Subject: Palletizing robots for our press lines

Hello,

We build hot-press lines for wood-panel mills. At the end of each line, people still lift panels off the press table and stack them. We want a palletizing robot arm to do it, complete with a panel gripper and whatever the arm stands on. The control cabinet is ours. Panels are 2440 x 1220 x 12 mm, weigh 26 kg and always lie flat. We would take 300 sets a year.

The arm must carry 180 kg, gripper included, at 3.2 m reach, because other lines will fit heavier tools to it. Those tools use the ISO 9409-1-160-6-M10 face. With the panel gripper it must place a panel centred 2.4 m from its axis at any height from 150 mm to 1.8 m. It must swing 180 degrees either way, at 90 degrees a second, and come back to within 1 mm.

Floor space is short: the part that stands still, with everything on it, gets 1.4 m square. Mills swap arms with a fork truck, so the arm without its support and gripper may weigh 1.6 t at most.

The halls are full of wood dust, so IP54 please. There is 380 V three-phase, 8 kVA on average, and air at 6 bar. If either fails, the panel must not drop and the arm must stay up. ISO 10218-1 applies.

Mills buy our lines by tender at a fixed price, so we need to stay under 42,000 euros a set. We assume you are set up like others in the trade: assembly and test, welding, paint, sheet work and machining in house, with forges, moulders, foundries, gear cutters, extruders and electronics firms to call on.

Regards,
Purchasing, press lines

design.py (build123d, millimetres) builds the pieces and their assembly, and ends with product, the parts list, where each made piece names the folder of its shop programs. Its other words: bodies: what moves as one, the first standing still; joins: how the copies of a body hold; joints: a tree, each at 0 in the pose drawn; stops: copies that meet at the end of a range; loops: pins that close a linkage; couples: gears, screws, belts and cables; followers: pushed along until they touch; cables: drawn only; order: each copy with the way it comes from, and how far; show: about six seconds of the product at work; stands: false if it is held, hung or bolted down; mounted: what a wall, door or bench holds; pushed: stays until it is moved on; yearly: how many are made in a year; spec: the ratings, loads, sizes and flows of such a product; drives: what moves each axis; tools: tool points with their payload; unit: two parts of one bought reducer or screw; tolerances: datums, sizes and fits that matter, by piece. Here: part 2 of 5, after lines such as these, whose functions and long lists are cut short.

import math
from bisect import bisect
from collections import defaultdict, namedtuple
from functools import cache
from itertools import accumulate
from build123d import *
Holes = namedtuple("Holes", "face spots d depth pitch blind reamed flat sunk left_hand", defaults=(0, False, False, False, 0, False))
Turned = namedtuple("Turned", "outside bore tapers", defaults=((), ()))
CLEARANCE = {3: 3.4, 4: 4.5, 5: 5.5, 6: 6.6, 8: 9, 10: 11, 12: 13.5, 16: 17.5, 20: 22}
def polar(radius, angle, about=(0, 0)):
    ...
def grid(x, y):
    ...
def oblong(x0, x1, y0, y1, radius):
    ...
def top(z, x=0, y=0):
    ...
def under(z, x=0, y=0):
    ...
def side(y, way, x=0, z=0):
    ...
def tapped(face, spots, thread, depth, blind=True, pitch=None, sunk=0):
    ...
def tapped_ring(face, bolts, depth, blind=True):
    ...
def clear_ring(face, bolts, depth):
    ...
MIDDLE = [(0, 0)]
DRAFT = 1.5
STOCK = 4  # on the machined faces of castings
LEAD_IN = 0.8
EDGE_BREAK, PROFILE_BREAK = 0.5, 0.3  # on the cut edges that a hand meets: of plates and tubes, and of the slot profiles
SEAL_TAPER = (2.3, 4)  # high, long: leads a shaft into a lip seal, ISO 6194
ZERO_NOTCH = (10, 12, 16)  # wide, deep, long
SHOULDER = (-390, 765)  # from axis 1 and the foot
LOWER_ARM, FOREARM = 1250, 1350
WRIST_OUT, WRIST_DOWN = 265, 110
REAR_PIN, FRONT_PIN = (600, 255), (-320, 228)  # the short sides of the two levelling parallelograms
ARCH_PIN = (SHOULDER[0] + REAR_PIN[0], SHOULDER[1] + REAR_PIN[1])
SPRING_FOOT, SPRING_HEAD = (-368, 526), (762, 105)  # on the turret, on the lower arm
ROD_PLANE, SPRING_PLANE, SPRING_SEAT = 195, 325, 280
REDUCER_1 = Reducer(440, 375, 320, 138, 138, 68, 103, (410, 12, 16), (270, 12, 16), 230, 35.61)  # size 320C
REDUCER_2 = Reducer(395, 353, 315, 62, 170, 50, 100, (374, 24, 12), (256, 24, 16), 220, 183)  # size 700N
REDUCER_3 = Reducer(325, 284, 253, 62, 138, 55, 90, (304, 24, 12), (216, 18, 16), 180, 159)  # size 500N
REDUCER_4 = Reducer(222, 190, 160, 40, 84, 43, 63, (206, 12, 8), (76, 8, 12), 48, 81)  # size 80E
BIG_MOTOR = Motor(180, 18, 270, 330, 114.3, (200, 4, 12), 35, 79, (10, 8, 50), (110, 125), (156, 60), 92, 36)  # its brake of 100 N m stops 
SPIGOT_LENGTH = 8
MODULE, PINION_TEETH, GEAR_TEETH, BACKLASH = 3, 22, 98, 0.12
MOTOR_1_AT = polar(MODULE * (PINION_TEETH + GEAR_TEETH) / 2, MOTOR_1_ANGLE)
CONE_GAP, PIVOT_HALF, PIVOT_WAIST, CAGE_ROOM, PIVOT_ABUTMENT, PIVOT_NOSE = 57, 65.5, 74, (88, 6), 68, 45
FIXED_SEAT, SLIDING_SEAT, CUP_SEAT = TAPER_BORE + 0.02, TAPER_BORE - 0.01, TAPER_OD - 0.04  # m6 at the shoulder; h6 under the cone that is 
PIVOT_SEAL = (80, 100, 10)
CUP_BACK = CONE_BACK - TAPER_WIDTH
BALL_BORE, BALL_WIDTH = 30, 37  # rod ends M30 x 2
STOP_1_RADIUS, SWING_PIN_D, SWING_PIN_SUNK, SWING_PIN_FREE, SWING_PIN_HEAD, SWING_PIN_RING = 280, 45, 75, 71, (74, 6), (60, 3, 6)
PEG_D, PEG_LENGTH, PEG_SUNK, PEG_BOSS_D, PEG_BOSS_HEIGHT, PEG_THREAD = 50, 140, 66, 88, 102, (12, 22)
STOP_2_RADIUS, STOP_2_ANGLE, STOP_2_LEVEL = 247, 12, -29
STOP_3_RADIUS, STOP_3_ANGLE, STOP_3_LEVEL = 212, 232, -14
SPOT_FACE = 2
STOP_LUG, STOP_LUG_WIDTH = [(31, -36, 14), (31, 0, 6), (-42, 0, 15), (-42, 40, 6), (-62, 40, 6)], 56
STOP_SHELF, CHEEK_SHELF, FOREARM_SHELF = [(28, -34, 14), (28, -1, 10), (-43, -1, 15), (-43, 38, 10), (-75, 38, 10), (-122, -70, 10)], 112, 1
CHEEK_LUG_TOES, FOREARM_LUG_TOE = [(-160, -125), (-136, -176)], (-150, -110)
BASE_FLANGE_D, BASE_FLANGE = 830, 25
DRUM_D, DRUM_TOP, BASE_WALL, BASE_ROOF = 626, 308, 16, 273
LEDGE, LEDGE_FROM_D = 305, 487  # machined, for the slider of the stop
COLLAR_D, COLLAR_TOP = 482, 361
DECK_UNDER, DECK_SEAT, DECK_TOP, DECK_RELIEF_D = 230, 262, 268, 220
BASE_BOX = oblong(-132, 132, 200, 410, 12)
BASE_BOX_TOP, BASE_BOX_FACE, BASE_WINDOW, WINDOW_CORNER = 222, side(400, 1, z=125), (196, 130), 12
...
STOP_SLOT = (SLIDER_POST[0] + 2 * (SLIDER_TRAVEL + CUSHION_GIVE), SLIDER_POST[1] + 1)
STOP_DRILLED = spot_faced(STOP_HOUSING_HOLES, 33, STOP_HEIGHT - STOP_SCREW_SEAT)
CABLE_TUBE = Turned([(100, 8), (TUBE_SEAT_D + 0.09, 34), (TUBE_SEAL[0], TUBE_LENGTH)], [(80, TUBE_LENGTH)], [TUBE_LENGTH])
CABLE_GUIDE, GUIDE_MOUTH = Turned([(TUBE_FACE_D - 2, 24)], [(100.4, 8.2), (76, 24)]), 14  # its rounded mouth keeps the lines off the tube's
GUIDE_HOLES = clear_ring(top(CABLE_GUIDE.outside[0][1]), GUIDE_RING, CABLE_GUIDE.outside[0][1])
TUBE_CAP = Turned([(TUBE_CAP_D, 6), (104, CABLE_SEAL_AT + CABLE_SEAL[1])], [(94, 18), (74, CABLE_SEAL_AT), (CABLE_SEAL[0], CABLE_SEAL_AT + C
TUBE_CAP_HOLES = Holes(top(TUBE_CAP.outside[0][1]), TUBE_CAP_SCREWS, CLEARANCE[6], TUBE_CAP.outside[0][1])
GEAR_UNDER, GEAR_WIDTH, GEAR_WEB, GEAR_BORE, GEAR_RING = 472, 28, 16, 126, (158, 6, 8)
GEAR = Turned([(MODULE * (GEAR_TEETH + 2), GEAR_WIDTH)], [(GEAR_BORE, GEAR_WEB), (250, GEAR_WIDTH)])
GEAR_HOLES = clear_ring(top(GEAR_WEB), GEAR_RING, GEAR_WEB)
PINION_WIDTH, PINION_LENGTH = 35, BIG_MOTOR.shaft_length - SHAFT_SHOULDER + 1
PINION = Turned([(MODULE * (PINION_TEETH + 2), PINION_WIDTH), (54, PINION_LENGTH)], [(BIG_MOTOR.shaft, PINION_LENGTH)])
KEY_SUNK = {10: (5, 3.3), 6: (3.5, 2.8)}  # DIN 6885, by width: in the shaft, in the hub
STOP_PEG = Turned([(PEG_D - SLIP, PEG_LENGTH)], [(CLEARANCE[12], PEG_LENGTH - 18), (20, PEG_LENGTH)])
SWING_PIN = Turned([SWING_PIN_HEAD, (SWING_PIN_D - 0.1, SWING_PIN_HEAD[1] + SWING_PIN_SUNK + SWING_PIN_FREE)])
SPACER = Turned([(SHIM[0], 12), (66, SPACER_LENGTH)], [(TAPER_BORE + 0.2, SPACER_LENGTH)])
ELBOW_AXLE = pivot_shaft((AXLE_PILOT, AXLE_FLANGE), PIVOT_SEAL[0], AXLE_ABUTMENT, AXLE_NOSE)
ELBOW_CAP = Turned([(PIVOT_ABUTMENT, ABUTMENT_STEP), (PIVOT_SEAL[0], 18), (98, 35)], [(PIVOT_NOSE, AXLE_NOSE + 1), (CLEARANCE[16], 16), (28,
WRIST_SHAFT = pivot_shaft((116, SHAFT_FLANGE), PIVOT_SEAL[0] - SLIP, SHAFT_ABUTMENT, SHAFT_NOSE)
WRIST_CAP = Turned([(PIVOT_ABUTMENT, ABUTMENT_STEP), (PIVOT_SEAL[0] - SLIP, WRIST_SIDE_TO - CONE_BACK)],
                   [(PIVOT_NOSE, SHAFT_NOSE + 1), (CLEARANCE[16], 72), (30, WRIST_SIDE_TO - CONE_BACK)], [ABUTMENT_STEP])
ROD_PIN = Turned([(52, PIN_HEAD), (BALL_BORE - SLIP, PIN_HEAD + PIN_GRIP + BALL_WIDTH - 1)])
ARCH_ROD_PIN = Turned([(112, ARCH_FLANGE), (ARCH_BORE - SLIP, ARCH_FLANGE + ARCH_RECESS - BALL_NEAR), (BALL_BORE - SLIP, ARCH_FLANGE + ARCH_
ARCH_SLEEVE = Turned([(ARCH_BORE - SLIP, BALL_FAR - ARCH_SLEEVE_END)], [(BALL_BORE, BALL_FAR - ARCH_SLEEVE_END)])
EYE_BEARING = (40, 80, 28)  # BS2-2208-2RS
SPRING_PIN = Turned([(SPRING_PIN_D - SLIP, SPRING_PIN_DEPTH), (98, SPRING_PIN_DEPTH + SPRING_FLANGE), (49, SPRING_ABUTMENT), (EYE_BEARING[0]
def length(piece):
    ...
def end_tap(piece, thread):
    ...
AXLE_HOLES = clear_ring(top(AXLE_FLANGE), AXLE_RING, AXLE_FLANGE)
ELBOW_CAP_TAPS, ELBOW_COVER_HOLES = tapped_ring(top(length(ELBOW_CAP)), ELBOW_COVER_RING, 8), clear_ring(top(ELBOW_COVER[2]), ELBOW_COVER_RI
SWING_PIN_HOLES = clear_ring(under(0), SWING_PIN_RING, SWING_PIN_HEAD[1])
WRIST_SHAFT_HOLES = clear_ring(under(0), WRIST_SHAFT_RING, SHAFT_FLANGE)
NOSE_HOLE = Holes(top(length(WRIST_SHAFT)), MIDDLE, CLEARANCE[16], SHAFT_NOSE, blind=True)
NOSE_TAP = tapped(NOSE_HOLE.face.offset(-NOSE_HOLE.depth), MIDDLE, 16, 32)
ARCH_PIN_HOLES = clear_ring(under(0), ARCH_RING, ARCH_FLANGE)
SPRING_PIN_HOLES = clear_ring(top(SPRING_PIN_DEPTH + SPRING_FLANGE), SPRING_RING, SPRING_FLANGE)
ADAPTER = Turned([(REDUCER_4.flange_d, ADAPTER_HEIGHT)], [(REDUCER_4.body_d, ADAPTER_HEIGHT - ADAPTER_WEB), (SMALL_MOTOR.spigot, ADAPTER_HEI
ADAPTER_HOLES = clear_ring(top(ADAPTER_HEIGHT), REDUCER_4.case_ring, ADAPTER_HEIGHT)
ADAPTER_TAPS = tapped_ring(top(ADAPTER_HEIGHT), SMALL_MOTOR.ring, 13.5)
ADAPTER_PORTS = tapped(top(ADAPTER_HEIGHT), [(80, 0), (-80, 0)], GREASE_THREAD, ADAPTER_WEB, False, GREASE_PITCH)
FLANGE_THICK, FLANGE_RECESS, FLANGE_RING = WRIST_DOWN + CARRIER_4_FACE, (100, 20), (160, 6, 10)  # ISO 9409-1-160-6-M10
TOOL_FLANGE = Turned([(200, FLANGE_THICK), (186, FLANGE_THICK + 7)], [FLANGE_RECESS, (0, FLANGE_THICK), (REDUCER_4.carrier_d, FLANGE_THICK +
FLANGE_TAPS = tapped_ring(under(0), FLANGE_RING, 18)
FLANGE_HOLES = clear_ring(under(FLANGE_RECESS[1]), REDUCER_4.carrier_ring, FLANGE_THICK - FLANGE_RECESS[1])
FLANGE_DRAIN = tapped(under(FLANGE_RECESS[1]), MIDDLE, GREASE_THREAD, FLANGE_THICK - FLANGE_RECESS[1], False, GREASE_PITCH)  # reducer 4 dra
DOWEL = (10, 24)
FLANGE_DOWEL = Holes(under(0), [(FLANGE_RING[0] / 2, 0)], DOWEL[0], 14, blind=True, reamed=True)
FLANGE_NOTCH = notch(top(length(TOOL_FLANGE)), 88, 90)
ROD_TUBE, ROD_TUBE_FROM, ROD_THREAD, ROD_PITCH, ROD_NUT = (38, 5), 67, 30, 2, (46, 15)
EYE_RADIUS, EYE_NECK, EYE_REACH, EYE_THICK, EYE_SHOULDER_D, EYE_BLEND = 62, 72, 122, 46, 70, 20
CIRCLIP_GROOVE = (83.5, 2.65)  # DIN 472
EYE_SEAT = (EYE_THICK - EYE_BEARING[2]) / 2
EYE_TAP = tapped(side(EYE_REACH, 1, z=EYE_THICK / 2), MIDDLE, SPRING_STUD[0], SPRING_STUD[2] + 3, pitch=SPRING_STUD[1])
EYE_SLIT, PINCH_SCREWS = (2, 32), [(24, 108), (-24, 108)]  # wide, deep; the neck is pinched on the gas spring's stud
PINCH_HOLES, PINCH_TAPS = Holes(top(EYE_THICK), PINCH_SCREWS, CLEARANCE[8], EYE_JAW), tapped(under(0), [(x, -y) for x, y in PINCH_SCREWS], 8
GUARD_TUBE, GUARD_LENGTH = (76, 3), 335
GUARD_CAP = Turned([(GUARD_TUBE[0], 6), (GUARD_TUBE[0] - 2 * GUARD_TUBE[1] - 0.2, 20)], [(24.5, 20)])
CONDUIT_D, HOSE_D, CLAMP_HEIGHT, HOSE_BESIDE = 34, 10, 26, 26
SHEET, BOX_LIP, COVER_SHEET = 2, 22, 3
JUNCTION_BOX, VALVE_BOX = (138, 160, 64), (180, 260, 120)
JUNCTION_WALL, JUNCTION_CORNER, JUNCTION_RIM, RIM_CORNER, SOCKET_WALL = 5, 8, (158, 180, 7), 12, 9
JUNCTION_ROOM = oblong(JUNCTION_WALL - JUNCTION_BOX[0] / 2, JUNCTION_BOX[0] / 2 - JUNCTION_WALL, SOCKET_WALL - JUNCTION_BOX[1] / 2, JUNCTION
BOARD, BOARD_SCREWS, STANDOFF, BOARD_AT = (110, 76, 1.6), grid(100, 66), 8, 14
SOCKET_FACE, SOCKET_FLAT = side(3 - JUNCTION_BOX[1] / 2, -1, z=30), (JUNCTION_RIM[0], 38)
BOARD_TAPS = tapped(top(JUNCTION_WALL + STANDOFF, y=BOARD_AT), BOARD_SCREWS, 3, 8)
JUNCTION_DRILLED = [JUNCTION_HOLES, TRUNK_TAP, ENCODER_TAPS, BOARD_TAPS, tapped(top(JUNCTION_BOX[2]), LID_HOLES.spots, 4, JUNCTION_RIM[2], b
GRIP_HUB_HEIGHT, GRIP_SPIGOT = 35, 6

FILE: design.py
GRIP_HUB = Turned([(FLANGE_RECESS[0] - 0.4, GRIP_SPIGOT), (196, GRIP_SPIGOT + GRIP_HUB_HEIGHT), (FLANGE_RECESS[0] - 0.15, GRIP_HUB_HEIGHT + 2 * GRIP_SPIGOT)], [(80, GRIP_HUB_HEIGHT + 2 * GRIP_SPIGOT)])
GRIP_HUB_HOLES = [clear_ring(top(GRIP_SPIGOT + GRIP_HUB_HEIGHT), FLANGE_RING, GRIP_HUB_HEIGHT), FLANGE_DOWEL._replace(face=top(GRIP_SPIGOT + GRIP_HUB_HEIGHT)),
                  FLANGE_DOWEL._replace(face=under(GRIP_SPIGOT), spots=[(-FLANGE_RING[0] / 2, 0)])]
GRIP_PLATE, GRIP_PLATE_CORNER = (380, 350, 15), 20
PROFILE, PROFILE_CORE, SLOT_REACH = (40, 80), 6.8, 10  # slot 8 profile
PROFILE_SLOT = [(4.1, 0), (4.1, 4.3), (10, 4.3), (10, 7), (4.8, 12.2)]  # half width, depth
PROFILE_VOID = [(17.5, 7.5), (12.2, 7.5), (5, 14.5), (-5, 14.5), (-12.2, 7.5), (-17.5, 7.5)]
PROFILE_CORNER_VOID, PROFILE_CORNERS = 5.6, grid(30, 70)
MAIN_BEAM_GAP, END_BEAM_AT, CUP_RAIL_AT = 300, 800, 590
MAIN_BEAM, END_BEAM, CROSS_BEAM, CUP_RAIL = 2 * END_BEAM_AT - PROFILE[0], 500, 660, 1200
HANGER_TUBE, SHORT_HANGER, LONG_HANGER, SHORT_HANGER_GAP = (38, 5), 38, 158, 440
CROSS_CUPS, RAIL_CUPS = (-270, 270), (-500, -240, 240, 500)
STEM_THREAD, STEM_NUT, STEM_STROKE, PLUNGER_D, PLUNGER_HEAD_D = (14, 1), (22, 6), 40, 10, 12.5  # the stem passes between the floors of the side slots
CUP = (100, 26, 6)  # lip, rubber, hexagon
CUP_THREAD, FLOW_THREAD = (13.16, 1.337, 9.5), (9.73, 0.907, 7)  # G1/4, G1/8
CHECK_VALVE, VACUUM_CHECK, RELEASE_VALVE, BRANCH_TEE, FLOW_VALVE, SHUT_OFF, AIR_BORE = 34, 28, 42, 30, 26, 46, 6  # their lengths, and the way through
MANIFOLD, MANIFOLD_PORTS, MANIFOLD_SCREWS = (30, 180, 25), [18 * (k - 2.5) for k in range(6)], [(0, 78), (0, -78)]
VALVE_BOX_AT, REGULATOR_AT = -360, -250
RESERVOIR_D, RESERVOIR_LENGTH, RESERVOIR_AXIS, RESERVOIR_AT = 80, 440, 46, 470
RESERVOIR_HOLES = Holes(top(4), [(way * (RESERVOIR_LENGTH / 2 + 34), 0) for way in (1, -1)], CLEARANCE[8], 4)
RESERVOIR_PORT = Plane((-RESERVOIR_LENGTH / 2 - 18, 0, RESERVOIR_AXIS), (0, 1, 0), (-1, 0, 0))
COIL_DRUM, COIL_DRUM_BEND, COIL_DRUM_HOLE, COIL_DRUM_RING, COIL_EXIT = (344, 73), 6, 198, (218, 4, 6), 220  # inside diameter and height
COIL_DRUM_HOLES = [clear_ring(top(SHEET), COIL_DRUM_RING, SHEET),
                   Holes(Plane((*polar(COIL_DRUM[0] / 2 + SHEET, COIL_EXIT), CLAMP_HEIGHT), (0, 0, 1), (*polar(1, COIL_EXIT), 0)), MIDDLE, 25, 2 * SHEET)]
BEAM_TOP = -GRIP_HUB_HEIGHT - GRIP_PLATE[2]
CROSS_TOP, RAIL_TOP = (BEAM_TOP - PROFILE[1] - hanger for hanger in (SHORT_HANGER, LONG_HANGER))
TIE_ROD = BEAM_TOP - RAIL_TOP + 2 * SLOT_REACH
GRIP_PLATE_HOLES = [Holes(top(GRIP_PLATE[2]), grid(350, MAIN_BEAM_GAP) + grid(230, MAIN_BEAM_GAP), CLEARANCE[8], GRIP_PLATE[2]), clear_ring(under(0), FLANGE_RING, GRIP_PLATE[2]),
                    Holes(under(0), MIDDLE, FLANGE_RECESS[0], GRIP_PLATE[2])]
GRIP_PLATE_DOWEL = Holes(top(GRIP_PLATE[2]), GRIP_HUB_HOLES[2].spots, DOWEL[0], GRIP_PLATE[2], reamed=True)
GRIP_CLIP_FACE = Plane((*polar(196, COIL_EXIT), GRIP_PLATE[2]), (*polar(1, COIL_EXIT - 90), 0), (0, 0, 1))
GRIP_PLATE_TAPS = [tapped(GRIP_CLIP_FACE, MIDDLE, 8, GRIP_PLATE[2], blind=False), tapped_ring(top(GRIP_PLATE[2]), COIL_DRUM_RING, GRIP_PLATE[2], blind=False)]
MAIN_BEAM_TAPS = [tapped(face, [(0, 20), (0, -20)], 8, 24) for face in (top(MAIN_BEAM / 2), under(-MAIN_BEAM / 2))]
END_BEAM_HOLES = Holes(Plane((PROFILE[0] / 2, 0, 0), (0, 1, 0), (1, 0, 0)), grid(40, MAIN_BEAM_GAP), CLEARANCE[8], PROFILE[0])


def beam_holes(hanger_gap, cups):
    underside = side(-PROFILE[1] / 2, -1)
    return Holes(underside, [(0, hanger_gap / 2), (0, -hanger_gap / 2)], CLEARANCE[8], PROFILE[1]), Holes(underside, [(0, at) for at in cups], STEM_THREAD[0] + 0.5, PROFILE[1])


CROSS_BEAM_HOLES, CUP_RAIL_HOLES = beam_holes(SHORT_HANGER_GAP, CROSS_CUPS), beam_holes(MAIN_BEAM_GAP, RAIL_CUPS)

# ---- Corners of the cables' ways, each in the coordinates of its link
BUNDLE_IN_TUBE, HOSE_IN_TUBE, SIGNALS_IN_TUBE, POWER_IN_TUBE = (0, -18), (27, -3), (-25, 8), [(16, 22), (-6, 26)]
# From the tube the harness hangs in a free loop round the inside of the base, as (radius, angle, z): 1.6 m and more between seal and clamps take the swing, at under 120 degrees a metre
BASE_LOOP = [(0, 0, 220), (30, 100, 115), (115, 70, 55), (205, 40, 45), (240, 15, 55), (245, -45, 90), (235, -90, 115), (225, -135, 145), (215, -165, 165)]
TIE_LEVELS = (700, 780)
TURRET_LOOP = [(*BUNDLE_IN_TUBE, 702), (222, -45, 690), (182, -268, 635), (-125, -215, 585)]
HOSE_LOOP = [(*HOSE_IN_TUBE, 640), (120, -120, 625), (120, -240, 494), (-165, -240, 494), (-175, -90, 540), (0, -90, 680), (-115, -120, 850), (-205, -108, 955)]  # its bight behind the conduit pays out as the arm leans forward
POWER_WAYS = [[(*POWER_IN_TUBE[0], 880)], [(*POWER_IN_TUBE[1], 885), (-120, 395, 885), (-120, 395, 639)]]
SIGNAL_WAY = [(-32, 130, 560), (-90, 80, 660), (*SIGNALS_IN_TUBE, 660)]
ENCODER_WAYS = [[(14, 215, 560), (14, 235, 828)], [(-160, 470, 560)], [(-130, 150, 560), (-90, -18, 620)]]
CLAMP_LEADS, ELBOW_LOOP = (150, -118), (985, -130, -215)
FOREARM_LOOP = [(-20, 300, -215), (220, 215, -172)]
MOTOR_3_WAY, PORT_LOOP = [(220, -20, -178), (220, -126, -178), (220, -126, -300)], [(222, -40, -182), (230, -120, -182), (300, -120, -244)]
WRIST_ARC = [(170, 215, -70), (40, 92, -90)]
WRIST_DROP = [(-120, 92, -100), (-WRIST_OUT, 92, -158), (-WRIST_OUT, -10, -158)]
LIMIT_WAY = [(-115, 80, -70), (-125, 40, -61)]
# Hose and cable are a preformed spiral that lies in the drum. A full turn of the flange draws it in to radius 109, or lets it out to 168
COIL_RADII, COIL_LEVELS, COIL_SWEEP, COIL_STEPS = (128, 138), (38, -20), (90, COIL_EXIT + 34 - 6 * 360), 36
LANE_LEVEL, LANE_END, HOSE_CREST = -100, 520, 25  # the hoses to the other end's cups run between the main beams
RESERVOIR_WAY = [(640, 63, 50), (330, 40, -25), (215, 0, -75), (142, 0, LANE_LEVEL)]
VALVE_FEED, SIGNAL_FEED = [(-470, -100, -12), (-560, -100, -22)], [(-165, -160, -9), (-170, -204, -9)]


# ---------------------------------------------------------------- Sketches and features that many pieces share

def outline(corners, plane=Plane.XY):
    """A closed outline through (x, y, corner radius)."""
    with BuildSketch(plane) as sketch:
        with BuildLine():
            FilletPolyline(*[c[:2] for c in corners], radius=[c[2] for c in corners], close=True)
        make_face()
    return sketch.sketch


def slab(corners, z0, z1, edge, parting=None):
    """A cast plate with draft both ways from its parting, and rounded edges."""
    parting = (z0 + z1) / 2 if parting is None else parting
    with BuildPart() as plate:
        for z in {z0, z1} - {parting}:
            face = outline(corners, top(parting)).face()
            extrude(face if face.normal_at().Z * (z - parting) > 0 else -face, abs(z - parting), taper=DRAFT)
        if edge:
            fillet([e for e in plate.edges() if any(abs(e.center().Z - z) < 0.01 for z in {z0, z1} - {parting})], edge)
    return plate.part


def boss(d, root, tip, edge=0):
    """A cast round along z, d across at its root, with draft toward its tip."""
    with BuildPart() as cone:
        with BuildSketch(Plane.XZ) as half:
            Polygon((0, root), (d / 2, root), (d / 2 - abs(tip - root) * math.tan(math.radians(DRAFT)), tip), (0, tip), align=None)
            if edge:
                fillet(half.vertices().sort_by(Axis.X)[-2], edge)
        revolve(axis=Axis.Z)
    return cone.part


def hub(radius, z0, z1, parting, edge):
    with BuildPart() as drum:
        add([boss(2 * radius, parting, z, edge) for z in (z0, z1)])
    return drum.part


def rod(d, z0, z1):
    return Solid.make_cylinder(d / 2, abs(z1 - z0), top(min(z0, z1)))


def stack(*steps, bore=()):
    """Plain rounds (diameter, from, to) along z, less those of the bore."""
    with BuildPart() as part:
        add([rod(*step) for step in steps])
        if bore:
            add([rod(*step) for step in bore], mode=Mode.SUBTRACT)
    return part.part


def hoop(inner, outer, z0, z1):
    return stack((outer, z0, z1), bore=[(inner, z0, z1)])


def seat(d, mouth, floor):
    """The room of a machined bore, with a lead-in at its mouth."""
    inward = math.copysign(LEAD_IN, floor - mouth)
    with BuildPart() as room:
        with BuildSketch(Plane.XZ):
            Polygon((0, mouth), (d / 2 + LEAD_IN, mouth), (d / 2, mouth + inward), (d / 2, floor), (0, floor), align=None)
        revolve(axis=Axis.Z)
    return room.part


def break_edges(part, size=EDGE_BREAK):
    """Chamfers the cut edges at both ends of the plate, tube or profile that is being built."""
    chamfer(part.faces().filter_by(Plane.XY).edges(), size)


def face_on(part, plane):
    """The flat face that lies in the plane, about its origin."""
    return min(part.faces().filter_by(plane), key=lambda face: (face.center() - plane.origin).length)


def tap_drill(holes):
    """Diameter and depth of the drill that goes before the tap."""
    d = holes.d - holes.pitch
    return round(d + 0.01, 1) if d < 13 else round(2 * d) / 2, holes.depth + 2 * holes.pitch * holes.blind


def places(holes):
    return [holes.face.location * Pos(*spot) for spot in holes.spots]


def drill(*patterns):
    """Sinks the holes into the part that is being built."""
    tools = []
    for holes in patterns:
        d, depth = tap_drill(holes) if holes.pitch else (holes.d, holes.depth)
        mouth = [(holes.sunk / 2, 0), (holes.d / 2, (holes.d - holes.sunk) / 2)] if holes.sunk else [(holes.d / 2, 0)]
        half = [(0, 0), *mouth, (holes.d / 2, -holes.depth)]
        if holes.pitch and holes.blind:
            half += [(d / 2, -holes.depth), (d / 2, -depth)]
        half.append((0, -depth - 0.3 * d * holes.blind))
        tool = Solid.revolve(Face(Wire.make_polygon([(r, 0, z) for r, z in half])), 360, Axis.Z)
        tools += [place * tool for place in places(holes)]
    add(tools, mode=Mode.SUBTRACT)


def row_at(rows, x):
    """A link's row at x, on a smooth curve through the given rows."""
    k = min(bisect([row[0] for row in rows], x), len(rows) - 1) - 1
    before, a, b, after = rows[max(k - 1, 0)], rows[k], rows[k + 1], rows[min(k + 2, len(rows) - 1)]
    step = b[0] - a[0]
    t = (x - a[0]) / step
    return [(1 + 2 * t) * (1 - t) ** 2 * p + t * t * (3 - 2 * t) * q + step * t * (1 - t) * ((1 - t) * (q - o) / (b[0] - before[0]) - t * (r - p) / (after[0] - a[0]))
            for o, p, q, r in zip(before, a, b, after)]


def link_section(x, y0, y1, z0, z1, fullness, parting, wall):
    """A full oval across the link; both halves lean in from the parting by the draft."""
    middle, half, edges = (y0 + y1) / 2, (y1 - y0) / 2 - wall, []
    for high in (z1 - wall - parting, z0 + wall - parting):
        lean = abs(high) * math.tan(math.radians(DRAFT + 0.5))
        turns = [k * math.pi / 400 for k in range(401)]
        rise = [0, *(math.sin(t) ** (2 / fullness) for t in turns[1:-1]), 0]
        fine = [Vector(x, middle + (half - lean * r) * math.copysign(abs(math.cos(t)) ** (2 / fullness), math.cos(t)), parting + high * r) for t, r in zip(turns, rise)]
        run = [0, *accumulate((b - a).length for a, b in zip(fine, fine[1:]))]
        marks = [(bisect(run, s) - 1, s) for s in (run[-1] * k / 16 for k in range(1, 16))]
        points = [fine[0], *(fine[i] + (fine[i + 1] - fine[i]) * ((s - run[i]) / (run[i + 1] - run[i])) for i, s in marks), fine[-1]]
        ways = [Vector(0, -lean, way * high).normalized() * (run[-1] / 16) for way in (1, -1)]
        edges.append(Edge.make_spline(points, ways, parameters=list(range(17)), scale=False))
    return Wire(edges)


def link_body(rows, parting, span=None, wall=0):
    """A link lofted through its rows; with a wall, the room inside it."""
    x0, x1 = span or (rows[0][0], rows[-1][0])
    return Solid.make_loft([link_section(*row_at(rows, x0 + (x1 - x0) * k / 16), parting, wall) for k in range(17)])


def peg_seat(mouth):
    return mouth.location * seat(PEG_D, 0, -PEG_SUNK)


def zero_notch(root):
    wide, deep, long = ZERO_NOTCH
    with BuildPart() as room:
        with BuildSketch(root):
            SlotOverall(long + wide, wide, align=(Align.MIN, Align.CENTER))
        extrude(amount=-deep)
    return room.part


def stop_lug(face, toe, shelf):
    def laid(corners):
        return [(*tuple(face.from_local_coords((u, 0, v)))[:2], radius) for u, v, radius in corners]

    level = face.origin.Z
    with BuildPart() as lug:
        extrude(outline(laid([*STOP_LUG, (*toe, 6)]), top(level)), STOP_LUG_WIDTH / 2, both=True)
        fillet(lug.faces().filter_by(Plane.XY).edges(), 4)
        add(slab(laid(STOP_SHELF), level - shelf, level, 4, level))
    return lug.part


# ---------------------------------------------------------------- Castings: the skin, the cored rooms, then the machining

@cache
def base_skin():
    with BuildPart() as base:
        add(boss(BASE_FLANGE_D, 0, BASE_FLANGE, 4))
        add(boss(DRUM_D, 0, DRUM_TOP, 8))
        add(boss(COLLAR_D, DRUM_TOP - 10, COLLAR_TOP, 3))
        fillet([e for e in base.edges().filter_by(GeomType.CIRCLE) if e.is_closed and e.is_interior], 6)
        add(slab(BASE_BOX, 0, BASE_BOX_TOP, 8, parting=0))
        add(boss(COLLAR_D - 26, COLLAR_TOP, DECK_TOP, 6), mode=Mode.SUBTRACT)
        add(boss(DECK_RELIEF_D, DECK_TOP, DECK_SEAT - 4, 3), mode=Mode.SUBTRACT)
    return base.part


@cache
def base_room():
    inside = DRUM_D / 2 - BASE_WALL
    with BuildPart() as room:
        revolve(outline([(0, 0, 0), (inside, 0, 0), (inside - 7, BASE_ROOF, 10), (COLLAR_D / 2 + 4, BASE_ROOF, 10), (COLLAR_D / 2, DECK_UNDER, 10), (0, DECK_UNDER, 0)], Plane.XZ), Axis.Z)
        with BuildSketch(BASE_BOX_FACE.offset(10)):
            RectangleRounded(*BASE_WINDOW, WINDOW_CORNER)
        extrude(amount=-170)
    return room.part


def faced_base(stock=0):
    """The base's skin with the flat for the connector plate, whose chamfer is cast."""
    flat = BASE_BOX_FACE.offset(stock)
    with BuildPart() as base:
        add(base_skin())
        with BuildSketch(flat):
            Rectangle(*BASE_BOX_FLAT)
        extrude(amount=12, mode=Mode.SUBTRACT)
        chamfer(face_on(base, flat).edges().sort_by(Axis.Z)[1:], LEAD_IN + stock)
    return base.part


def make_base():
    with BuildPart() as base:
        add(faced_base())
        add(base_room(), mode=Mode.SUBTRACT)
        add([hoop(LEDGE_FROM_D, DRUM_D, LEDGE, COLLAR_TOP), zero_notch(BASE_NOTCH)], mode=Mode.SUBTRACT)
        add([seat(REDUCER_1.carrier_d, DECK_TOP, DECK_SEAT), rod(TUBE_SEAT_D, DECK_UNDER, DECK_TOP), rod(TUBE_FACE_D, DECK_UNDER, DECK_UNDER + SPOT_FACE)], mode=Mode.SUBTRACT)
        drill(BASE_TOOLING, *BASE_DRILLED)
    return base.part


@cache
def turret_skin():
    upright = Plane.XZ.location
    stretch = 1 / math.cos(math.radians(ARCH_FRONT_SLANT))
    front_leg = slab([((x - ARCH_PIN[0]) * stretch, z, r) for x, z, r in ARCH_FRONT], -ARCH_FRONT_THICK / 2, ARCH_FRONT_THICK / 2, 10)
    with BuildPart() as turret:
        add(slab(TURRET_PLATE, PLATE_UNDER, PLATE_TOP, 5))
        add(boss(SKIRT_D, PLATE_UNDER + 10, SKIRT_UNDER))
        add(boss(GEAR_HOUSE_D, PLATE_TOP - 10, GEAR_HOUSE_TOP, 14))
        fillet([e for e in turret.edges().filter_by(GeomType.CIRCLE) if e.is_closed and abs(e.center().Z - PLATE_TOP) < 0.01], 8)
        add(Pos(*MOTOR_1_AT) * slab([(*corner, 24) for corner in grid(MOTOR_1_PAD, MOTOR_1_PAD)], PLATE_TOP - 10, MOTOR_1_SEAT, 0, PLATE_TOP - 10))
        add(BRACKET_FOOT.location * slab([(*corner, 10) for corner in grid(*BRACKET_PAD)], -20, 0, 0, -20))
        add(Pos(STOP_1_RADIUS, 0) * boss(SWING_BOSS_D, PLATE_TOP - 10, SWING_PIN_SEAT.origin.Z + SPOT_FACE))
        add(CHEEK_AXIS * hub(CHEEK_RADIUS, -CHEEK_WIDTH, 0, -12, 5))
        add(upright * slab(CHEEK_FOOT, 6 - CHEEK_WIDTH, -6, 10, -24))
        add(upright * slab(ARCH_REAR, ARCH_FAR, ARCH_NEAR, 10))
        add(Pos(ARCH_PIN[0], -ARCH_FRONT_AT) * Rot(0, 0, -ARCH_FRONT_SLANT) * upright * front_leg)
        add([LIFTING_PAD.location * boss(44, -12, 0, 2), *(CHEEK_AXIS * stop_lug(face, toe, CHEEK_SHELF) for face, toe in zip(SHOULDER_STOPS, CHEEK_LUG_TOES))])
        add(upright * slab(ARCH_POCKET, ARCH_FAR - 1, ARCH_NEAR - ARCH_WALL, 8, ARCH_FAR - 1), mode=Mode.SUBTRACT)
        add(upright * slab(CHEEK_POCKET, -CHEEK_POCKET_DEPTH, -5, 0, -5), mode=Mode.SUBTRACT)
        extrude(outline(ARCH_SLOT, Plane.XZ.offset(ROD_PLANE)), ARCH_SLOT_WIDTH / 2, both=True, mode=Mode.SUBTRACT)
    return turret.part


@cache
def turret_rooms():
    """The cored rooms for the gears of axis 1 and for reducer 2"""
    cheek = side(0, 1, *SHOULDER).location
    with BuildPart() as rooms:
        add([rod(REDUCER_1.body_d + 4, SKIRT_UNDER + PILOT_LENGTH, REDUCER_1_ROOM_TOP), boss(GEAR_ROOM_D, SKIRT_UNDER, GEAR_ROOM_TOP, 6), rod(TUBE_HOLE - 2 * STOCK, SKIRT_UNDER, MOTOR_1_SEAT)])
        add([rod(REDUCER_1.body_d - 2 * STOCK, SKIRT_UNDER, REDUCER_1_ROOM_TOP), Pos(*MOTOR_1_AT) * boss(PINION_ROOM_D, MOTOR_1_SEAT, PINION_ROOM_UNDER, 8)])
        add(cheek * rod(REDUCER_2.flange_d + FLANGE_ROOM, 0, CASE_2_SEAT - STOCK))
        add([cheek * rod(REDUCER_2.body_d - 2 * STOCK, 0, CHEEK_ROOM), cheek * rod(REDUCER_2.body_d + 4, CASE_2_SEAT + PILOT_LENGTH, CHEEK_ROOM)])
        add([cheek * rod(BIG_MOTOR.spigot - 2 * STOCK, 0, CHEEK_WIDTH), cheek * rod(MOTOR_2_RECESS_D - 2 * STOCK, MOTOR_2_SEAT + STOCK, CHEEK_WIDTH)])
    return rooms.part


def make_turret():
    cheek, arch = side(0, 1, *SHOULDER).location, side(0, -1, *ARCH_PIN).location
    with BuildPart() as turret:
        add(turret_skin())
        chamfer(turret.faces().sort_by(Axis.Z)[0].edges(), LEAD_IN)
        chamfer(face_on(turret, top(MOTOR_1_SEAT, *MOTOR_1_AT)).outer_wire().edges(), EDGE_BREAK)
        add(turret_rooms(), mode=Mode.SUBTRACT)
        add([seat(REDUCER_1.body_d, SKIRT_UNDER, REDUCER_1_ROOM_TOP), seat(GEAR_BEARING[1], GEAR_ROOM_TOP, GEAR_BEARING_TOP),
             rod(GEAR_BEARING[1] - 10, GEAR_ROOM_TOP, GEAR_BEARING_TOP + 2), rod(TUBE_HOLE, GEAR_ROOM_TOP, TUBE_CAP_SEAT),
             rod(TUBE_CAP_D + 2, TUBE_CAP_SEAT, MOTOR_1_SEAT), seat(TUBE_SEAL[1], TUBE_CAP_SEAT, TUBE_CAP_SEAT - TUBE_SEAL[2]),
             Pos(*MOTOR_1_AT) * seat(BIG_MOTOR.spigot, MOTOR_1_SEAT, MOTOR_1_SEAT - SPIGOT_LENGTH - 2)], mode=Mode.SUBTRACT)
        add([cheek * rod(REDUCER_2.flange_d + FLANGE_ROOM - 2, 0, CASE_2_SEAT), cheek * seat(REDUCER_2.body_d, CASE_2_SEAT, CHEEK_ROOM),
             cheek * seat(BIG_MOTOR.spigot, MOTOR_2_SEAT, CHEEK_ROOM), cheek * seat(MOTOR_2_RECESS_D, CHEEK_WIDTH, MOTOR_2_SEAT)], mode=Mode.SUBTRACT)
        add([arch * seat(ARCH_RECESS_D, ARCH_NEAR, ARCH_RECESS), arch * seat(ARCH_BORE, ARCH_RECESS, ARCH_FAR), arch * rod(*ARCH_SPOT_FACE)], mode=Mode.SUBTRACT)
        add([SWING_PIN_SEAT.location * rod(SWING_BOSS_D, 0, SPOT_FACE), SWING_PIN_SEAT.location * seat(SWING_PIN_D, 0, -SWING_PIN_SUNK), zero_notch(SKIRT_NOTCH), zero_notch(CHEEK_NOTCH)], mode=Mode.SUBTRACT)
        chamfer(face_on(turret, SWING_PIN_SEAT).outer_wire().edges(), LEAD_IN)
        extrude(outline(LUG_FACE, top(LUG_SEAT)), SPOT_FACE, mode=Mode.SUBTRACT)
        drill(*TURRET_TOOLING, DOWEL_VENTS, DATUM_HOLES)
        drill(*TURRET_DRILLED)
    return turret.part

def balancer_lug_skin():
    with BuildPart() as lug:
        add(Plane.XZ.location * slab([(x, z - STOCK * (not r), r or 7) for x, z, r in SPRING_LUG], SPRING_LUG_FAR, SPRING_SEAT - 2, 5))
        add(side(0, -1, *SPRING_FOOT).location * boss(104, SPRING_SEAT - 20, SPRING_SEAT + STOCK))
    return lug.part


def make_balancer_lug():
    pin = side(0, -1, *SPRING_FOOT).location
    with BuildPart() as lug:
        add(balancer_lug_skin())
        split(bisect_by=top(LUG_SEAT))
        add([pin * rod(120, SPRING_SEAT, SPRING_SEAT + STOCK), pin * seat(SPRING_PIN_D, SPRING_SEAT, SPRING_LUG_FAR)], mode=Mode.SUBTRACT)
        drill(*LUG_DRILLED)
    return lug.part


def arm_bevel(wall=0):
    """The room of the flat facet along the arm's rear edge, on the side of the rods."""
    leg = ARM_BEVEL + wall * math.sqrt(2) + 10
    rows = [row_at(ARM_ROWS, LOWER_ARM * k / 16) for k in range(1, 16)]
    return Solid.make_loft([Wire.make_polygon([(x, y - 10, z + 10), (x, y + leg, z + 10), (x, y - 10, z - leg)]) for x, y, _, _, z, _ in rows])


def rod_relief():
    with BuildPart() as room:
        extrude(outline(ROD_RELIEF, Plane.YZ), ARM_CORE_HOLES[0], both=True)
    return room.part


@cache
def lower_arm_skin():
    with BuildPart() as arm:
        add(link_body(ARM_ROWS, ARM_PARTING))
        add(arm_bevel(), mode=Mode.SUBTRACT)
        add([hub(*SHOULDER_HUB, ARM_PARTING, 8), Pos(LOWER_ARM, 0) * hub(*ELBOW_HUB, ARM_PARTING, 8)])
        add(rod_relief(), mode=Mode.SUBTRACT)
        add(Pos(*SPRING_HEAD) * boss(SPRING_BOSS_D, ARM_PARTING, SPRING_SEAT))
        for peg in ARM_PEGS:
            at = peg.origin
            add(Pos(at.X, at.Y) * hub(PEG_BOSS_D / 2, at.Z, at.Z + PEG_BOSS_HEIGHT, ARM_PARTING, 5))
        add(Pos(LOWER_ARM, 0) * Rot(0, 0, STOP_3_ANGLE) * slab(oblong(120, STOP_3_RADIUS, -38, 38, 8), 44, ARM_PARTING + 20, 3, ARM_PARTING))
        add([face.location * boss(CLIP_BOSS_D, -30, 0, 3) for face in ARM_CLIP_FACES])
        add([boss(SHOULDER_RECESS_D, SHOULDER_HUB[2], SHOULDER_FLOOR, 14), Pos(LOWER_ARM, 0) * boss(ELBOW_RECESS_D, ELBOW_HUB[2], ELBOW_FLOOR, 8)], mode=Mode.SUBTRACT)
        add(boss(DOME_D, SHOULDER_FLOOR - 1, DOME_TOP, 10))
        add([boss(DOME_D - 2 * DOME_WALL, SHOULDER_HUB[1], DOME_TOP - DOME_WALL, 8), boss(210, SHOULDER_HUB[1], SHOULDER_SEAT + SHOULDER_RELIEF, 6)], mode=Mode.SUBTRACT)
        add([Pos(LOWER_ARM, 0) * boss(170, ELBOW_HUB[1], ELBOW_WEB[0], 3), Pos(LOWER_ARM, 0) * boss(90, ELBOW_FLOOR, ELBOW_WEB[1], 5)], mode=Mode.SUBTRACT)
    return arm.part


@cache
def lower_arm_room():
    """The core, with its prints through the arm's back"""
    peg_rib = Rot(0, 0, STOP_2_ANGLE) * slab(oblong(120, STOP_2_RADIUS + PEG_BOSS_D / 2, -PEG_BOSS_D / 2, PEG_BOSS_D / 2, 36), 0, SHOULDER_HUB[1] + PEG_BOSS_HEIGHT, 10, 0)
    with BuildPart() as room:
        add(link_body(ARM_ROWS, ARM_PARTING, ARM_ROOM, ARM_WALL))
        add(arm_bevel(ARM_WALL), mode=Mode.SUBTRACT)
        add([side(0, -1, x, ARM_PARTING).location * Rot(0, 0, 90) * rod(ARM_CORE_HOLE_D, -40, 150) for x in ARM_CORE_HOLES])
        add([Pos(*SPRING_HEAD) * boss(SPRING_BOSS_D - 2 * HUB_WALL, ARM_PARTING, SPRING_SEAT - SPRING_PIN_DEPTH, 10), Pos(*SPRING_HEAD) * boss(SPRING_PIN_D - 2 * STOCK, SPRING_SEAT - 60, SPRING_SEAT + 40)])
        add([peg_rib, Pos(0, 0, -ARM_WALL) * rod_relief(), Rot(0, 0, 180) * rod(SHOULDER_RECESS_D + 2 * HUB_WALL, 0, SPRING_SEAT), Pos(LOWER_ARM, 0) * rod(ELBOW_RECESS_D + 2 * HUB_WALL, 0, SPRING_SEAT)], mode=Mode.SUBTRACT)
    return room.part


def make_lower_arm():
    with BuildPart() as arm:
        add(lower_arm_skin())
        add(lower_arm_room(), mode=Mode.SUBTRACT)
        for x, reducer, face, floor in ((0, REDUCER_2, SHOULDER_HUB[1], SHOULDER_SEAT), (LOWER_ARM, REDUCER_3, ELBOW_HUB[1], ELBOW_SEAT)):
            add([Pos(x, 0) * rod(reducer.body_d + CASE_RELIEF_ROOM, face, face + CASE_RELIEF), Pos(x, 0) * seat(reducer.carrier_d, face + CASE_RELIEF, floor)], mode=Mode.SUBTRACT)
        add([Pos(*SPRING_HEAD) * seat(SPRING_PIN_D, SPRING_SEAT, SPRING_SEAT - SPRING_PIN_DEPTH - 2), Pos(LOWER_ARM, 0) * seat(AXLE_FLANGE_D, ELBOW_FLOOR, AXLE_SEAT)], mode=Mode.SUBTRACT)
        add([*map(peg_seat, ARM_PEGS), *map(zero_notch, ARM_NOTCHES)], mode=Mode.SUBTRACT)
        drill(*ARM_DRILLED)
    return arm.part


def cam_lobe(foot, end):
    """Cast on the forearm's tip, with stock for a flank and a crest of both cams."""
    way, reach = math.copysign(1, end - foot), CAM_CREST + STOCK + 1
    rise, fall = foot + way * CAM_RAMP, end - way * CAM_RUN_OUT
    corners = [(CAM_BASE - 14, foot), (CAM_BASE + STOCK, foot), (reach, rise), (reach, (rise + fall) / 2), (reach, fall), (CAM_BASE - 14, end + way * 2 * CAM_RUN_OUT)]
    return Pos(FOREARM, 0) * slab([(*polar(*corner), 4) for corner in corners], 1 - PIVOT_HALF, FOREARM_PARTING + 6, 0, FOREARM_PARTING)


def cam_track(first, final):
    """Corners (radius, angle) of a cam whose base circle runs from the first to the final angle; arcs and straight flanks take turns."""
    return [(CAM_CREST, CAM_ENDS[0]), (CAM_CREST, first - CAM_RAMP), (CAM_BASE, first), (CAM_BASE, final), (CAM_CREST, final + CAM_RAMP), (CAM_CREST, CAM_ENDS[1])]


def cam_room(track):
    """What the cutter clears beside a cam."""
    with BuildSketch() as room:
        with BuildLine():
            for (r0, a0), (r1, a1) in zip(track[1:], track[2:-1]):
                if r0 == r1:
                    CenterArc((0, 0), r0, a0, a1 - a0)
                else:
                    Line(polar(r0, a0), polar(r1, a1))
            CenterArc((0, 0), CAM_CREST + 1, track[1][1], track[-2][1] - track[1][1])
            for radius, angle in (track[1], track[-2]):
                Line(polar(radius, angle), polar(radius + 1, angle))
        make_face()
        with BuildLine(mode=Mode.PRIVATE) as crest:
            CenterArc((0, 0), CAM_CREST + CAM_CUTTER / 2, CAM_ENDS[0], CAM_ENDS[1] - CAM_ENDS[0])
        SlotArc(crest.edge(), CAM_CUTTER)
    return room.sketch


@cache
def forearm_skin():
    with BuildPart() as arm:
        add(link_body(FOREARM_ROWS, FOREARM_PARTING))
        add([hub(*FOREARM_HUB, FOREARM_PARTING, 6), Pos(FOREARM, 0) * hub(FOREARM_TIP_RADIUS, -PIVOT_HALF, PIVOT_HALF, FOREARM_PARTING, 0)])
        add([face.location * Rot(0, 0, 90) * boss(PORT_PAD_D, -40, 0) for face in FOREARM_PORTS])
        add([stop_lug(face, FOREARM_LUG_TOE, FOREARM_SHELF) for face in FOREARM_STOPS])
        add([FOREARM_CLIP_FACE.location * boss(CLIP_BOSS_D, -30, 0, 3), *map(cam_lobe, CAMS[1], CAM_ENDS)])
    return arm.part


@cache
def forearm_room():
    """The core, with its prints through the two cable ports"""
    with BuildPart() as room:
        add(link_body(FOREARM_ROWS, FOREARM_PARTING, FOREARM_ROOM, FOREARM_WALL))
        add([face.location * Rot(0, 0, 90) * boss(PORT_PAD_D - 2, 0, -PORT_PAD_THICK) for face in FOREARM_PORTS], mode=Mode.SUBTRACT)
        add(slab(FLOOR_RIB, FOREARM_HUB[1], FLOOR_RIB_TOP, 0, FOREARM_HUB[1]), mode=Mode.SUBTRACT)
        add(slab(SIDE_RIB, FOREARM_PARTING - SIDE_RIB_WIDTH / 2, FOREARM_PARTING + SIDE_RIB_WIDTH / 2, 4), mode=Mode.SUBTRACT)
        add(Rot(0, 0, 180) * rod(2 * FOREARM_HUB[0], *FOREARM_HUB[1:]), mode=Mode.SUBTRACT)
        add([face.location * Rot(0, 0, 90) * rod(PORT_D, -50, 50) for face in FOREARM_PORTS])
    return room.part


def forearm_hub_room():
    """The core for reducer 3 and motor 3"""
    return stack((REDUCER_3.flange_d + FLANGE_ROOM, CASE_3_SEAT + STOCK, FOREARM_HUB[2]), (REDUCER_3.body_d - 2 * STOCK, FOREARM_HUB_ROOM, 0), (REDUCER_3.body_d + 4, FOREARM_HUB_ROOM, CASE_3_SEAT - PILOT_LENGTH),
                 (BIG_MOTOR.spigot - 2 * STOCK, FOREARM_HUB[1], 0), (MOTOR_3_RECESS_D - 2 * STOCK, FOREARM_HUB[1], MOTOR_3_SEAT - STOCK))


def pivot_room():
    """The bore for a pair of taper roller bearings and their seals."""
    return [seat(CUP_SEAT, PIVOT_HALF, CUP_BACK), seat(CUP_SEAT, -PIVOT_HALF, -CUP_BACK), rod(PIVOT_WAIST, -CUP_BACK, CUP_BACK),
            *(rod(CAGE_ROOM[0], way * CUP_BACK, way * (CUP_BACK - CAGE_ROOM[1])) for way in (1, -1))]


def make_forearm():
    with BuildPart() as arm:
        add(forearm_skin())
        add([forearm_room(), forearm_hub_room()], mode=Mode.SUBTRACT)
        add([rod(REDUCER_3.flange_d + FLANGE_ROOM - 2, CASE_3_SEAT, 0), seat(REDUCER_3.body_d, CASE_3_SEAT, FOREARM_HUB_ROOM),
             seat(BIG_MOTOR.spigot, MOTOR_3_SEAT, FOREARM_HUB_ROOM), seat(MOTOR_3_RECESS_D, FOREARM_HUB[1], MOTOR_3_SEAT)], mode=Mode.SUBTRACT)
        add([zero_notch(FOREARM_NOTCH), *(Pos(FOREARM, 0) * room for room in pivot_room())], mode=Mode.SUBTRACT)
        for cam, floor in zip(CAMS, CAM_FLOORS):
            extrude(Pos(FOREARM, 0, floor) * cam_room(cam_track(*cam)), PIVOT_HALF, dir=(0, 0, -1), mode=Mode.SUBTRACT)
        drill(*FOREARM_TOOLING, *FOREARM_DRILLED)
    return arm.part


@cache
def triangle_skin():
    parting = (TRIANGLE_FAR + TRIANGLE_NEAR) / 2
    with BuildPart() as frame:
        add(slab(TRIANGLE, TRIANGLE_FAR, TRIANGLE_NEAR, 0))
        add([slab(TRIANGLE_WINDOW, z, parting, 0, z) for z in (TRIANGLE_FAR, TRIANGLE_NEAR)], mode=Mode.SUBTRACT)
        fillet(frame.faces().filter_by(Plane.XY).edges(), 10)
        add(boss(TRIANGLE_HUB_D, parting, TRIANGLE_PIVOT - PIVOT_HALF))
        fillet([e for e in frame.edges().filter_by(GeomType.CIRCLE) if e.is_closed and abs(e.center().Z - TRIANGLE_FAR) < 0.01], 8)
        add([Pos(*pin) * boss(PIN_BOSS_D, parting, ROD_PLANE + BALL_WIDTH / 2) for pin in (REAR_PIN, FRONT_PIN)])
    return frame.part


def make_triangle():
    foot = ROD_PLANE + BALL_WIDTH / 2
    with BuildPart() as frame:
        add(triangle_skin())
        add([*(Pos(0, 0, TRIANGLE_PIVOT) * room for room in pivot_room()), rod(TRIANGLE_RECESS_D, TRIANGLE_PIVOT + PIVOT_HALF, TRIANGLE_NEAR)], mode=Mode.SUBTRACT)
        add([Pos(*pin) * room for pin in (REAR_PIN, FRONT_PIN) for room in (rod(PIN_RECESS_D, foot + PIN_GRIP, TRIANGLE_NEAR), seat(BALL_BORE, foot + PIN_GRIP, foot))], mode=Mode.SUBTRACT)
        drill(TRIANGLE_TOOLING)
    return frame.part


@cache
def wrist_skin():
    axis_4 = side(0, 1, -WRIST_OUT).location
    with BuildPart() as wrist:
        add(slab(WRIST_SIDE, WRIST_SIDE_FROM, WRIST_SIDE_TO, 9))
        add([slab(WRIST_EAR, EAR_INSIDE, WRIST_SIDE_FROM + 12, 5, WRIST_SIDE_FROM + 12), slab(WRIST_EAR, SPOT_FACE - EAR_OUTSIDE, -EAR_INSIDE, 5)])
        add([boss(116, -EAR_INSIDE - 20, -EAR_OUTSIDE), EAR_CLIP_FACE.location * boss(CLIP_BOSS_D, -30, 0, 3)])
        add([axis_4 * hub(WRIST_DRUM_D / 2, *WRIST_DRUM, 0, 5), axis_4 * boss(WRIST_NOSE_D, 0, WRIST_NOSE, 5)])
        add(Pos(*FRONT_PIN) * boss(76, WRIST_SIDE_TO - 12, ROD_PLANE - BALL_WIDTH / 2 - 8, 8))
        add(Pos(*FRONT_PIN) * boss(PIN_BOSS_D, WRIST_SIDE_TO, ROD_PLANE - BALL_WIDTH / 2))
    return wrist.part


def wrist_room():
    """The core along axis 4. It tapers, so that the drum's wall thickens toward the ring that feeds it"""
    ring_top, rim = CASE_4_SEAT + STOCK, WRIST_DRUM[1]
    with BuildPart() as room:
        with Locations((0, 0, ring_top)):
            Cone(WRIST_SEAT_D / 2, WRIST_ROOM_D / 2, rim - ring_top, align=(Align.CENTER, Align.CENTER, Align.MIN))
        add([rod(WRIST_ROOM_D, rim, 70), rod(REDUCER_4.body_d - 2 * STOCK, WRIST_NOSE, 0), rod(REDUCER_4.body_d + 4, WRIST_NOSE - 1, CASE_4_SEAT - PILOT_LENGTH)])
    return room.part


def make_wrist_housing():
    axis_4, foot = side(0, 1, -WRIST_OUT).location, ROD_PLANE - BALL_WIDTH / 2
    with BuildPart() as wrist:
        add(wrist_skin())
        add([axis_4 * wrist_room(), axis_4 * rod(WRIST_SEAT_D, CASE_4_SEAT, CASE_4_SEAT + STOCK), axis_4 * seat(REDUCER_4.body_d, CASE_4_SEAT, WRIST_NOSE)], mode=Mode.SUBTRACT)
        add([seat(PIVOT_SEAL[0], WRIST_SIDE_TO, 0), seat(PIVOT_SEAL[0], -EAR_OUTSIDE, 0), zero_notch(WRIST_NOTCH)], mode=Mode.SUBTRACT)
        add([Pos(*FRONT_PIN) * rod(WRIST_PIN_RECESS_D, WRIST_SIDE_FROM, foot - PIN_GRIP), Pos(*FRONT_PIN) * seat(BALL_BORE, foot - PIN_GRIP, foot)], mode=Mode.SUBTRACT)
        drill(*WRIST_TOOLING, *WRIST_DRILLED)
    return wrist.part


def junction_skin(stock=0):
    rim = JUNCTION_BOX[2] + stock
    with BuildPart() as box:
        add([slab(block(JUNCTION_BOX, JUNCTION_CORNER), 0, JUNCTION_BOX[2], 3, JUNCTION_BOX[2]), slab(block(JUNCTION_RIM, RIM_CORNER), JUNCTION_BOX[2] - JUNCTION_RIM[2], rim, 2, rim)])
    return box.part


def junction_room(stock=0):
    with BuildPart() as room:
        add(slab(JUNCTION_ROOM, JUNCTION_WALL, JUNCTION_BOX[2] + stock, 2, JUNCTION_BOX[2] + stock))
        add([post * boss(10, -STANDOFF, stock) for post in places(BOARD_TAPS)], mode=Mode.SUBTRACT)
    return room.part


def make_junction_box():
    with BuildPart() as box:
        add(junction_skin())
        add(junction_room(), mode=Mode.SUBTRACT)
        with BuildSketch(SOCKET_FACE):
            Rectangle(*SOCKET_FLAT)
        extrude(amount=STOCK, mode=Mode.SUBTRACT)
        drill(*JUNCTION_DRILLED)
    return box.part


# ---------------------------------------------------------------- Turned pieces

def contour(steps, way, tapers=()):
    """Points (radius, z) along stepped diameters, with a lead-in on every outer corner. way: 1 outside, -1 in a bore."""
    points, z0 = [], 0
    for k, (d, z1) in enumerate(steps):
        for z, inward, other in ((z0, 1, k - 1), (z1, -1, k + 1)):
            rise = way * (d - steps[other][0]) / 2 if 0 <= other < len(steps) else LEAD_IN
            high, long = SEAL_TAPER if z in tapers and way > 0 else (LEAD_IN, LEAD_IN)
            corner = [(d / 2 - way * high, z), (d / 2, z + inward * long)] if d and rise >= LEAD_IN else [(d / 2, z)]
            points += corner[::inward]
        z0 = z1
    return points


def turned(piece, *holes):
    with BuildPart() as part:
        with BuildSketch(Plane.XZ):
            Polygon(*contour(piece.outside, 1, piece.tapers), *contour(piece.bore or [(0, length(piece))], -1)[::-1], align=None)
        revolve(axis=Axis.Z)
        if holes:
            drill(*holes)
    return part.part


def gear_outline(teeth):
    """Involute teeth of 20 degrees, the first on x."""
    pitch, pressure = MODULE * teeth / 2, math.radians(20)
    base, root, tip = pitch * math.cos(pressure), pitch - 1.25 * MODULE, pitch + MODULE + 0.1

    def half_tooth(radius):
        roll = math.acos(min(base / radius, 1))
        return math.degrees((math.pi * MODULE / 2 - BACKLASH) / (2 * pitch) + math.tan(pressure) - pressure - math.tan(roll) + roll)

    radii = [max(root, base) + (tip - max(root, base)) * k / 4 for k in range(5)]
    edges = []
    for k in range(teeth):
        at, step = 360 * k / teeth, 360 / teeth
        for way in (-1, 1):
            edges.append(Edge.make_spline([Vector(polar(r, at + way * half_tooth(r))) for r in radii]))
            if root < base:
                edges.append(Edge.make_line(*(polar(r, at + way * half_tooth(base)) for r in (root, base))))
        edges.append(Edge.make_line(*(polar(tip, at + way * half_tooth(tip)) for way in (-1, 1))))
        edges.append(Edge.make_three_point_arc(*(polar(root, at + turn) for turn in (half_tooth(root), step / 2, step - half_tooth(root)))))
    return Face(Wire(edges))


def make_centre_gear():
    with BuildPart() as gear:
        add(turned(GEAR, GEAR_HOLES))
        extrude(gear_outline(GEAR_TEETH), GEAR_WIDTH, dir=(0, 0, 1), mode=Mode.INTERSECT)
    return gear.part


def keyway(motor, z0, z1):
    wide = motor.key[0]
    return Solid.make_box(motor.shaft / 2 + KEY_SUNK[wide][1], wide, z1 - z0, top(z0, 0, -wide / 2))


def make_pinion():
    with BuildPart() as pinion:
        add(turned(PINION))
        extrude(gear_outline(PINION_TEETH), PINION_LENGTH, dir=(0, 0, 1), mode=Mode.INTERSECT)
        add(keyway(BIG_MOTOR, 0, PINION_LENGTH), mode=Mode.SUBTRACT)
    return pinion.part


def make_cable_tube():
    return turned(CABLE_TUBE)


def make_cable_guide():
    (bore, high), r = CABLE_GUIDE.bore[-1], GUIDE_MOUTH
    with BuildPart() as guide:
        add(turned(CABLE_GUIDE, GUIDE_HOLES))
        with BuildSketch(Plane.XZ), Locations((bore / 2 + r, high - r)):
            Rectangle(2 * r, r, align=(Align.MAX, Align.MIN))
            Circle(r, mode=Mode.SUBTRACT)
        revolve(axis=Axis.Z, mode=Mode.SUBTRACT)
    return guide.part


def make_tube_cap():
    return turned(TUBE_CAP, TUBE_CAP_HOLES)


def make_swing_stop_pin():
    return turned(SWING_PIN, SWING_PIN_HOLES)


def make_stop_peg():
    return turned(STOP_PEG)


def make_elbow_axle():
    return turned(ELBOW_AXLE, AXLE_HOLES, end_tap(ELBOW_AXLE, 16))


def make_bearing_spacer():
    return turned(SPACER)


def make_elbow_cap():
    return turned(ELBOW_CAP, ELBOW_CAP_TAPS)


def make_wrist_shaft():
    with BuildPart() as shaft:
        add(turned(WRIST_SHAFT, WRIST_SHAFT_HOLES, NOSE_HOLE, NOSE_TAP))
        with Locations(NOSE_TAP.face):
            CounterSinkHole(NOSE_TAP.d / 2, NOSE_HOLE.d / 2, 2, 118)
    return shaft.part


def make_wrist_cap():
    return turned(WRIST_CAP)


def make_rod_pin():
    return turned(ROD_PIN, end_tap(ROD_PIN, 12))


def make_arch_pin():
    return turned(ARCH_ROD_PIN, ARCH_PIN_HOLES, end_tap(ARCH_ROD_PIN, 12))


def make_arch_sleeve():
    return turned(ARCH_SLEEVE)


def make_balancer_pin():
    return turned(SPRING_PIN, SPRING_PIN_HOLES, end_tap(SPRING_PIN, 12))


def make_motor_adapter():
    return turned(ADAPTER, ADAPTER_HOLES, ADAPTER_TAPS, ADAPTER_PORTS)


def make_tool_flange():
    with BuildPart() as flange:
        add(turned(TOOL_FLANGE, FLANGE_HOLES, FLANGE_TAPS, FLANGE_DOWEL, FLANGE_DRAIN))
        add(zero_notch(FLANGE_NOTCH), mode=Mode.SUBTRACT)
    return flange.part


def make_guard_cap():
    return turned(GUARD_CAP)


def make_gripper_hub():
    return turned(GRIP_HUB, *GRIP_HUB_HOLES)


# ---------------------------------------------------------------- Milled pieces

def block(size, corner):
    return [(*spot, corner) for spot in grid(*size[:2])]


def eye_outline():
    with BuildSketch() as eye:
        Circle(EYE_RADIUS, align=Align.CENTER)
        Rectangle(EYE_NECK, EYE_REACH, align=(Align.CENTER, Align.MIN))
        fillet([v for v in eye.vertices() if 1 < v.Y < EYE_RADIUS], EYE_BLEND)
        fillet(eye.vertices().group_by(Axis.Y)[-1], 3)
    return eye.sketch


def make_balancer_eye():
    groove = EYE_SEAT + EYE_BEARING[2]
    with BuildPart() as eye:
        extrude(eye_outline(), EYE_THICK)
        add([seat(EYE_BEARING[1], EYE_THICK, EYE_SEAT), rod(EYE_SHOULDER_D, 0, EYE_SEAT), rod(CIRCLIP_GROOVE[0], groove, groove + CIRCLIP_GROOVE[1])], mode=Mode.SUBTRACT)
        with BuildSketch(EYE_TAP.face):
            Rectangle(EYE_NECK, EYE_SLIT[0])
        extrude(amount=-EYE_SLIT[1], mode=Mode.SUBTRACT)
        drill(EYE_TAP, PINCH_HOLES, PINCH_TAPS)
    return eye.part

def make_stop_housing():
    with BuildPart() as housing:
        extrude(outline(STOP_OUTLINE), STOP_HEIGHT)
        extrude(outline(block(STOP_POCKET, STOP_CORNER)), STOP_POCKET[2], mode=Mode.SUBTRACT)
        extrude(outline(block(STOP_SLOT, STOP_CORNER)), STOP_HEIGHT, mode=Mode.SUBTRACT)
        drill(*STOP_DRILLED)
    return housing.part


def make_stop_slider():
    with BuildPart() as slider:
        for size in (SLIDER_FOOT, SLIDER_POST):
            extrude(outline(block(size, STOP_CORNER)), size[2])
    return slider.part


# ---------------------------------------------------------------- Sawn pieces

def box_tube(tube, long, *holes):
    wide, high, wall, corner = tube
    with BuildPart() as part:
        with BuildSketch():
            RectangleRounded(wide, high, corner)
            RectangleRounded(wide - 2 * wall, high - 2 * wall, corner - wall, mode=Mode.SUBTRACT)
        extrude(amount=long)
        if holes:
            drill(*holes)
    return part.part


def round_tube(tube, long, *holes):
    with BuildPart() as part:
        with BuildSketch():
            Circle(tube[0] / 2)
            Circle(tube[0] / 2 - tube[1], mode=Mode.SUBTRACT)
        extrude(amount=long)
        if holes:
            drill(*holes)
    return part.part


def make_pedestal_leg():
    return box_tube(LEG_TUBE, LEG_LENGTH, LEG_VENT)


def make_pedestal_rail():
    return box_tube(PEDESTAL_TUBE, RAIL_LENGTH, VENT)


def make_receiver_rail():
    return box_tube(PEDESTAL_TUBE, RAIL_LENGTH, RECEIVER_TAPS)


def make_fork_pocket():
    with BuildPart() as pocket:
        add(box_tube(FORK_TUBE, FORK_LENGTH))
        break_edges(pocket)
    return pocket.part


def make_fork_foot():
    with BuildPart() as foot:
        extrude(outline(block(FORK_FOOT, BAR_CORNER)), FORK_FOOT[2])
        drill(FORK_FOOT_HOLES)
    return foot.part


def rod_taps(centres):
    """A right-hand and a left-hand thread: the pinned rod is turned until the flange is level, and then locked"""
    right = tapped(under(0), MIDDLE, ROD_THREAD, 55, pitch=ROD_PITCH)
    return [right, right._replace(face=top(centres - 2 * ROD_TUBE_FROM), left_hand=True)]


def make_rear_rod():
    return round_tube(ROD_TUBE, LOWER_ARM - 2 * ROD_TUBE_FROM, *rod_taps(LOWER_ARM))


def make_upper_rod():
    return round_tube(ROD_TUBE, FOREARM - 2 * ROD_TUBE_FROM, *rod_taps(FOREARM))


def make_guard_tube():
    with BuildPart() as guard:
        add(round_tube(GUARD_TUBE, GUARD_LENGTH))
        break_edges(guard, PROFILE_BREAK)
    return guard.part
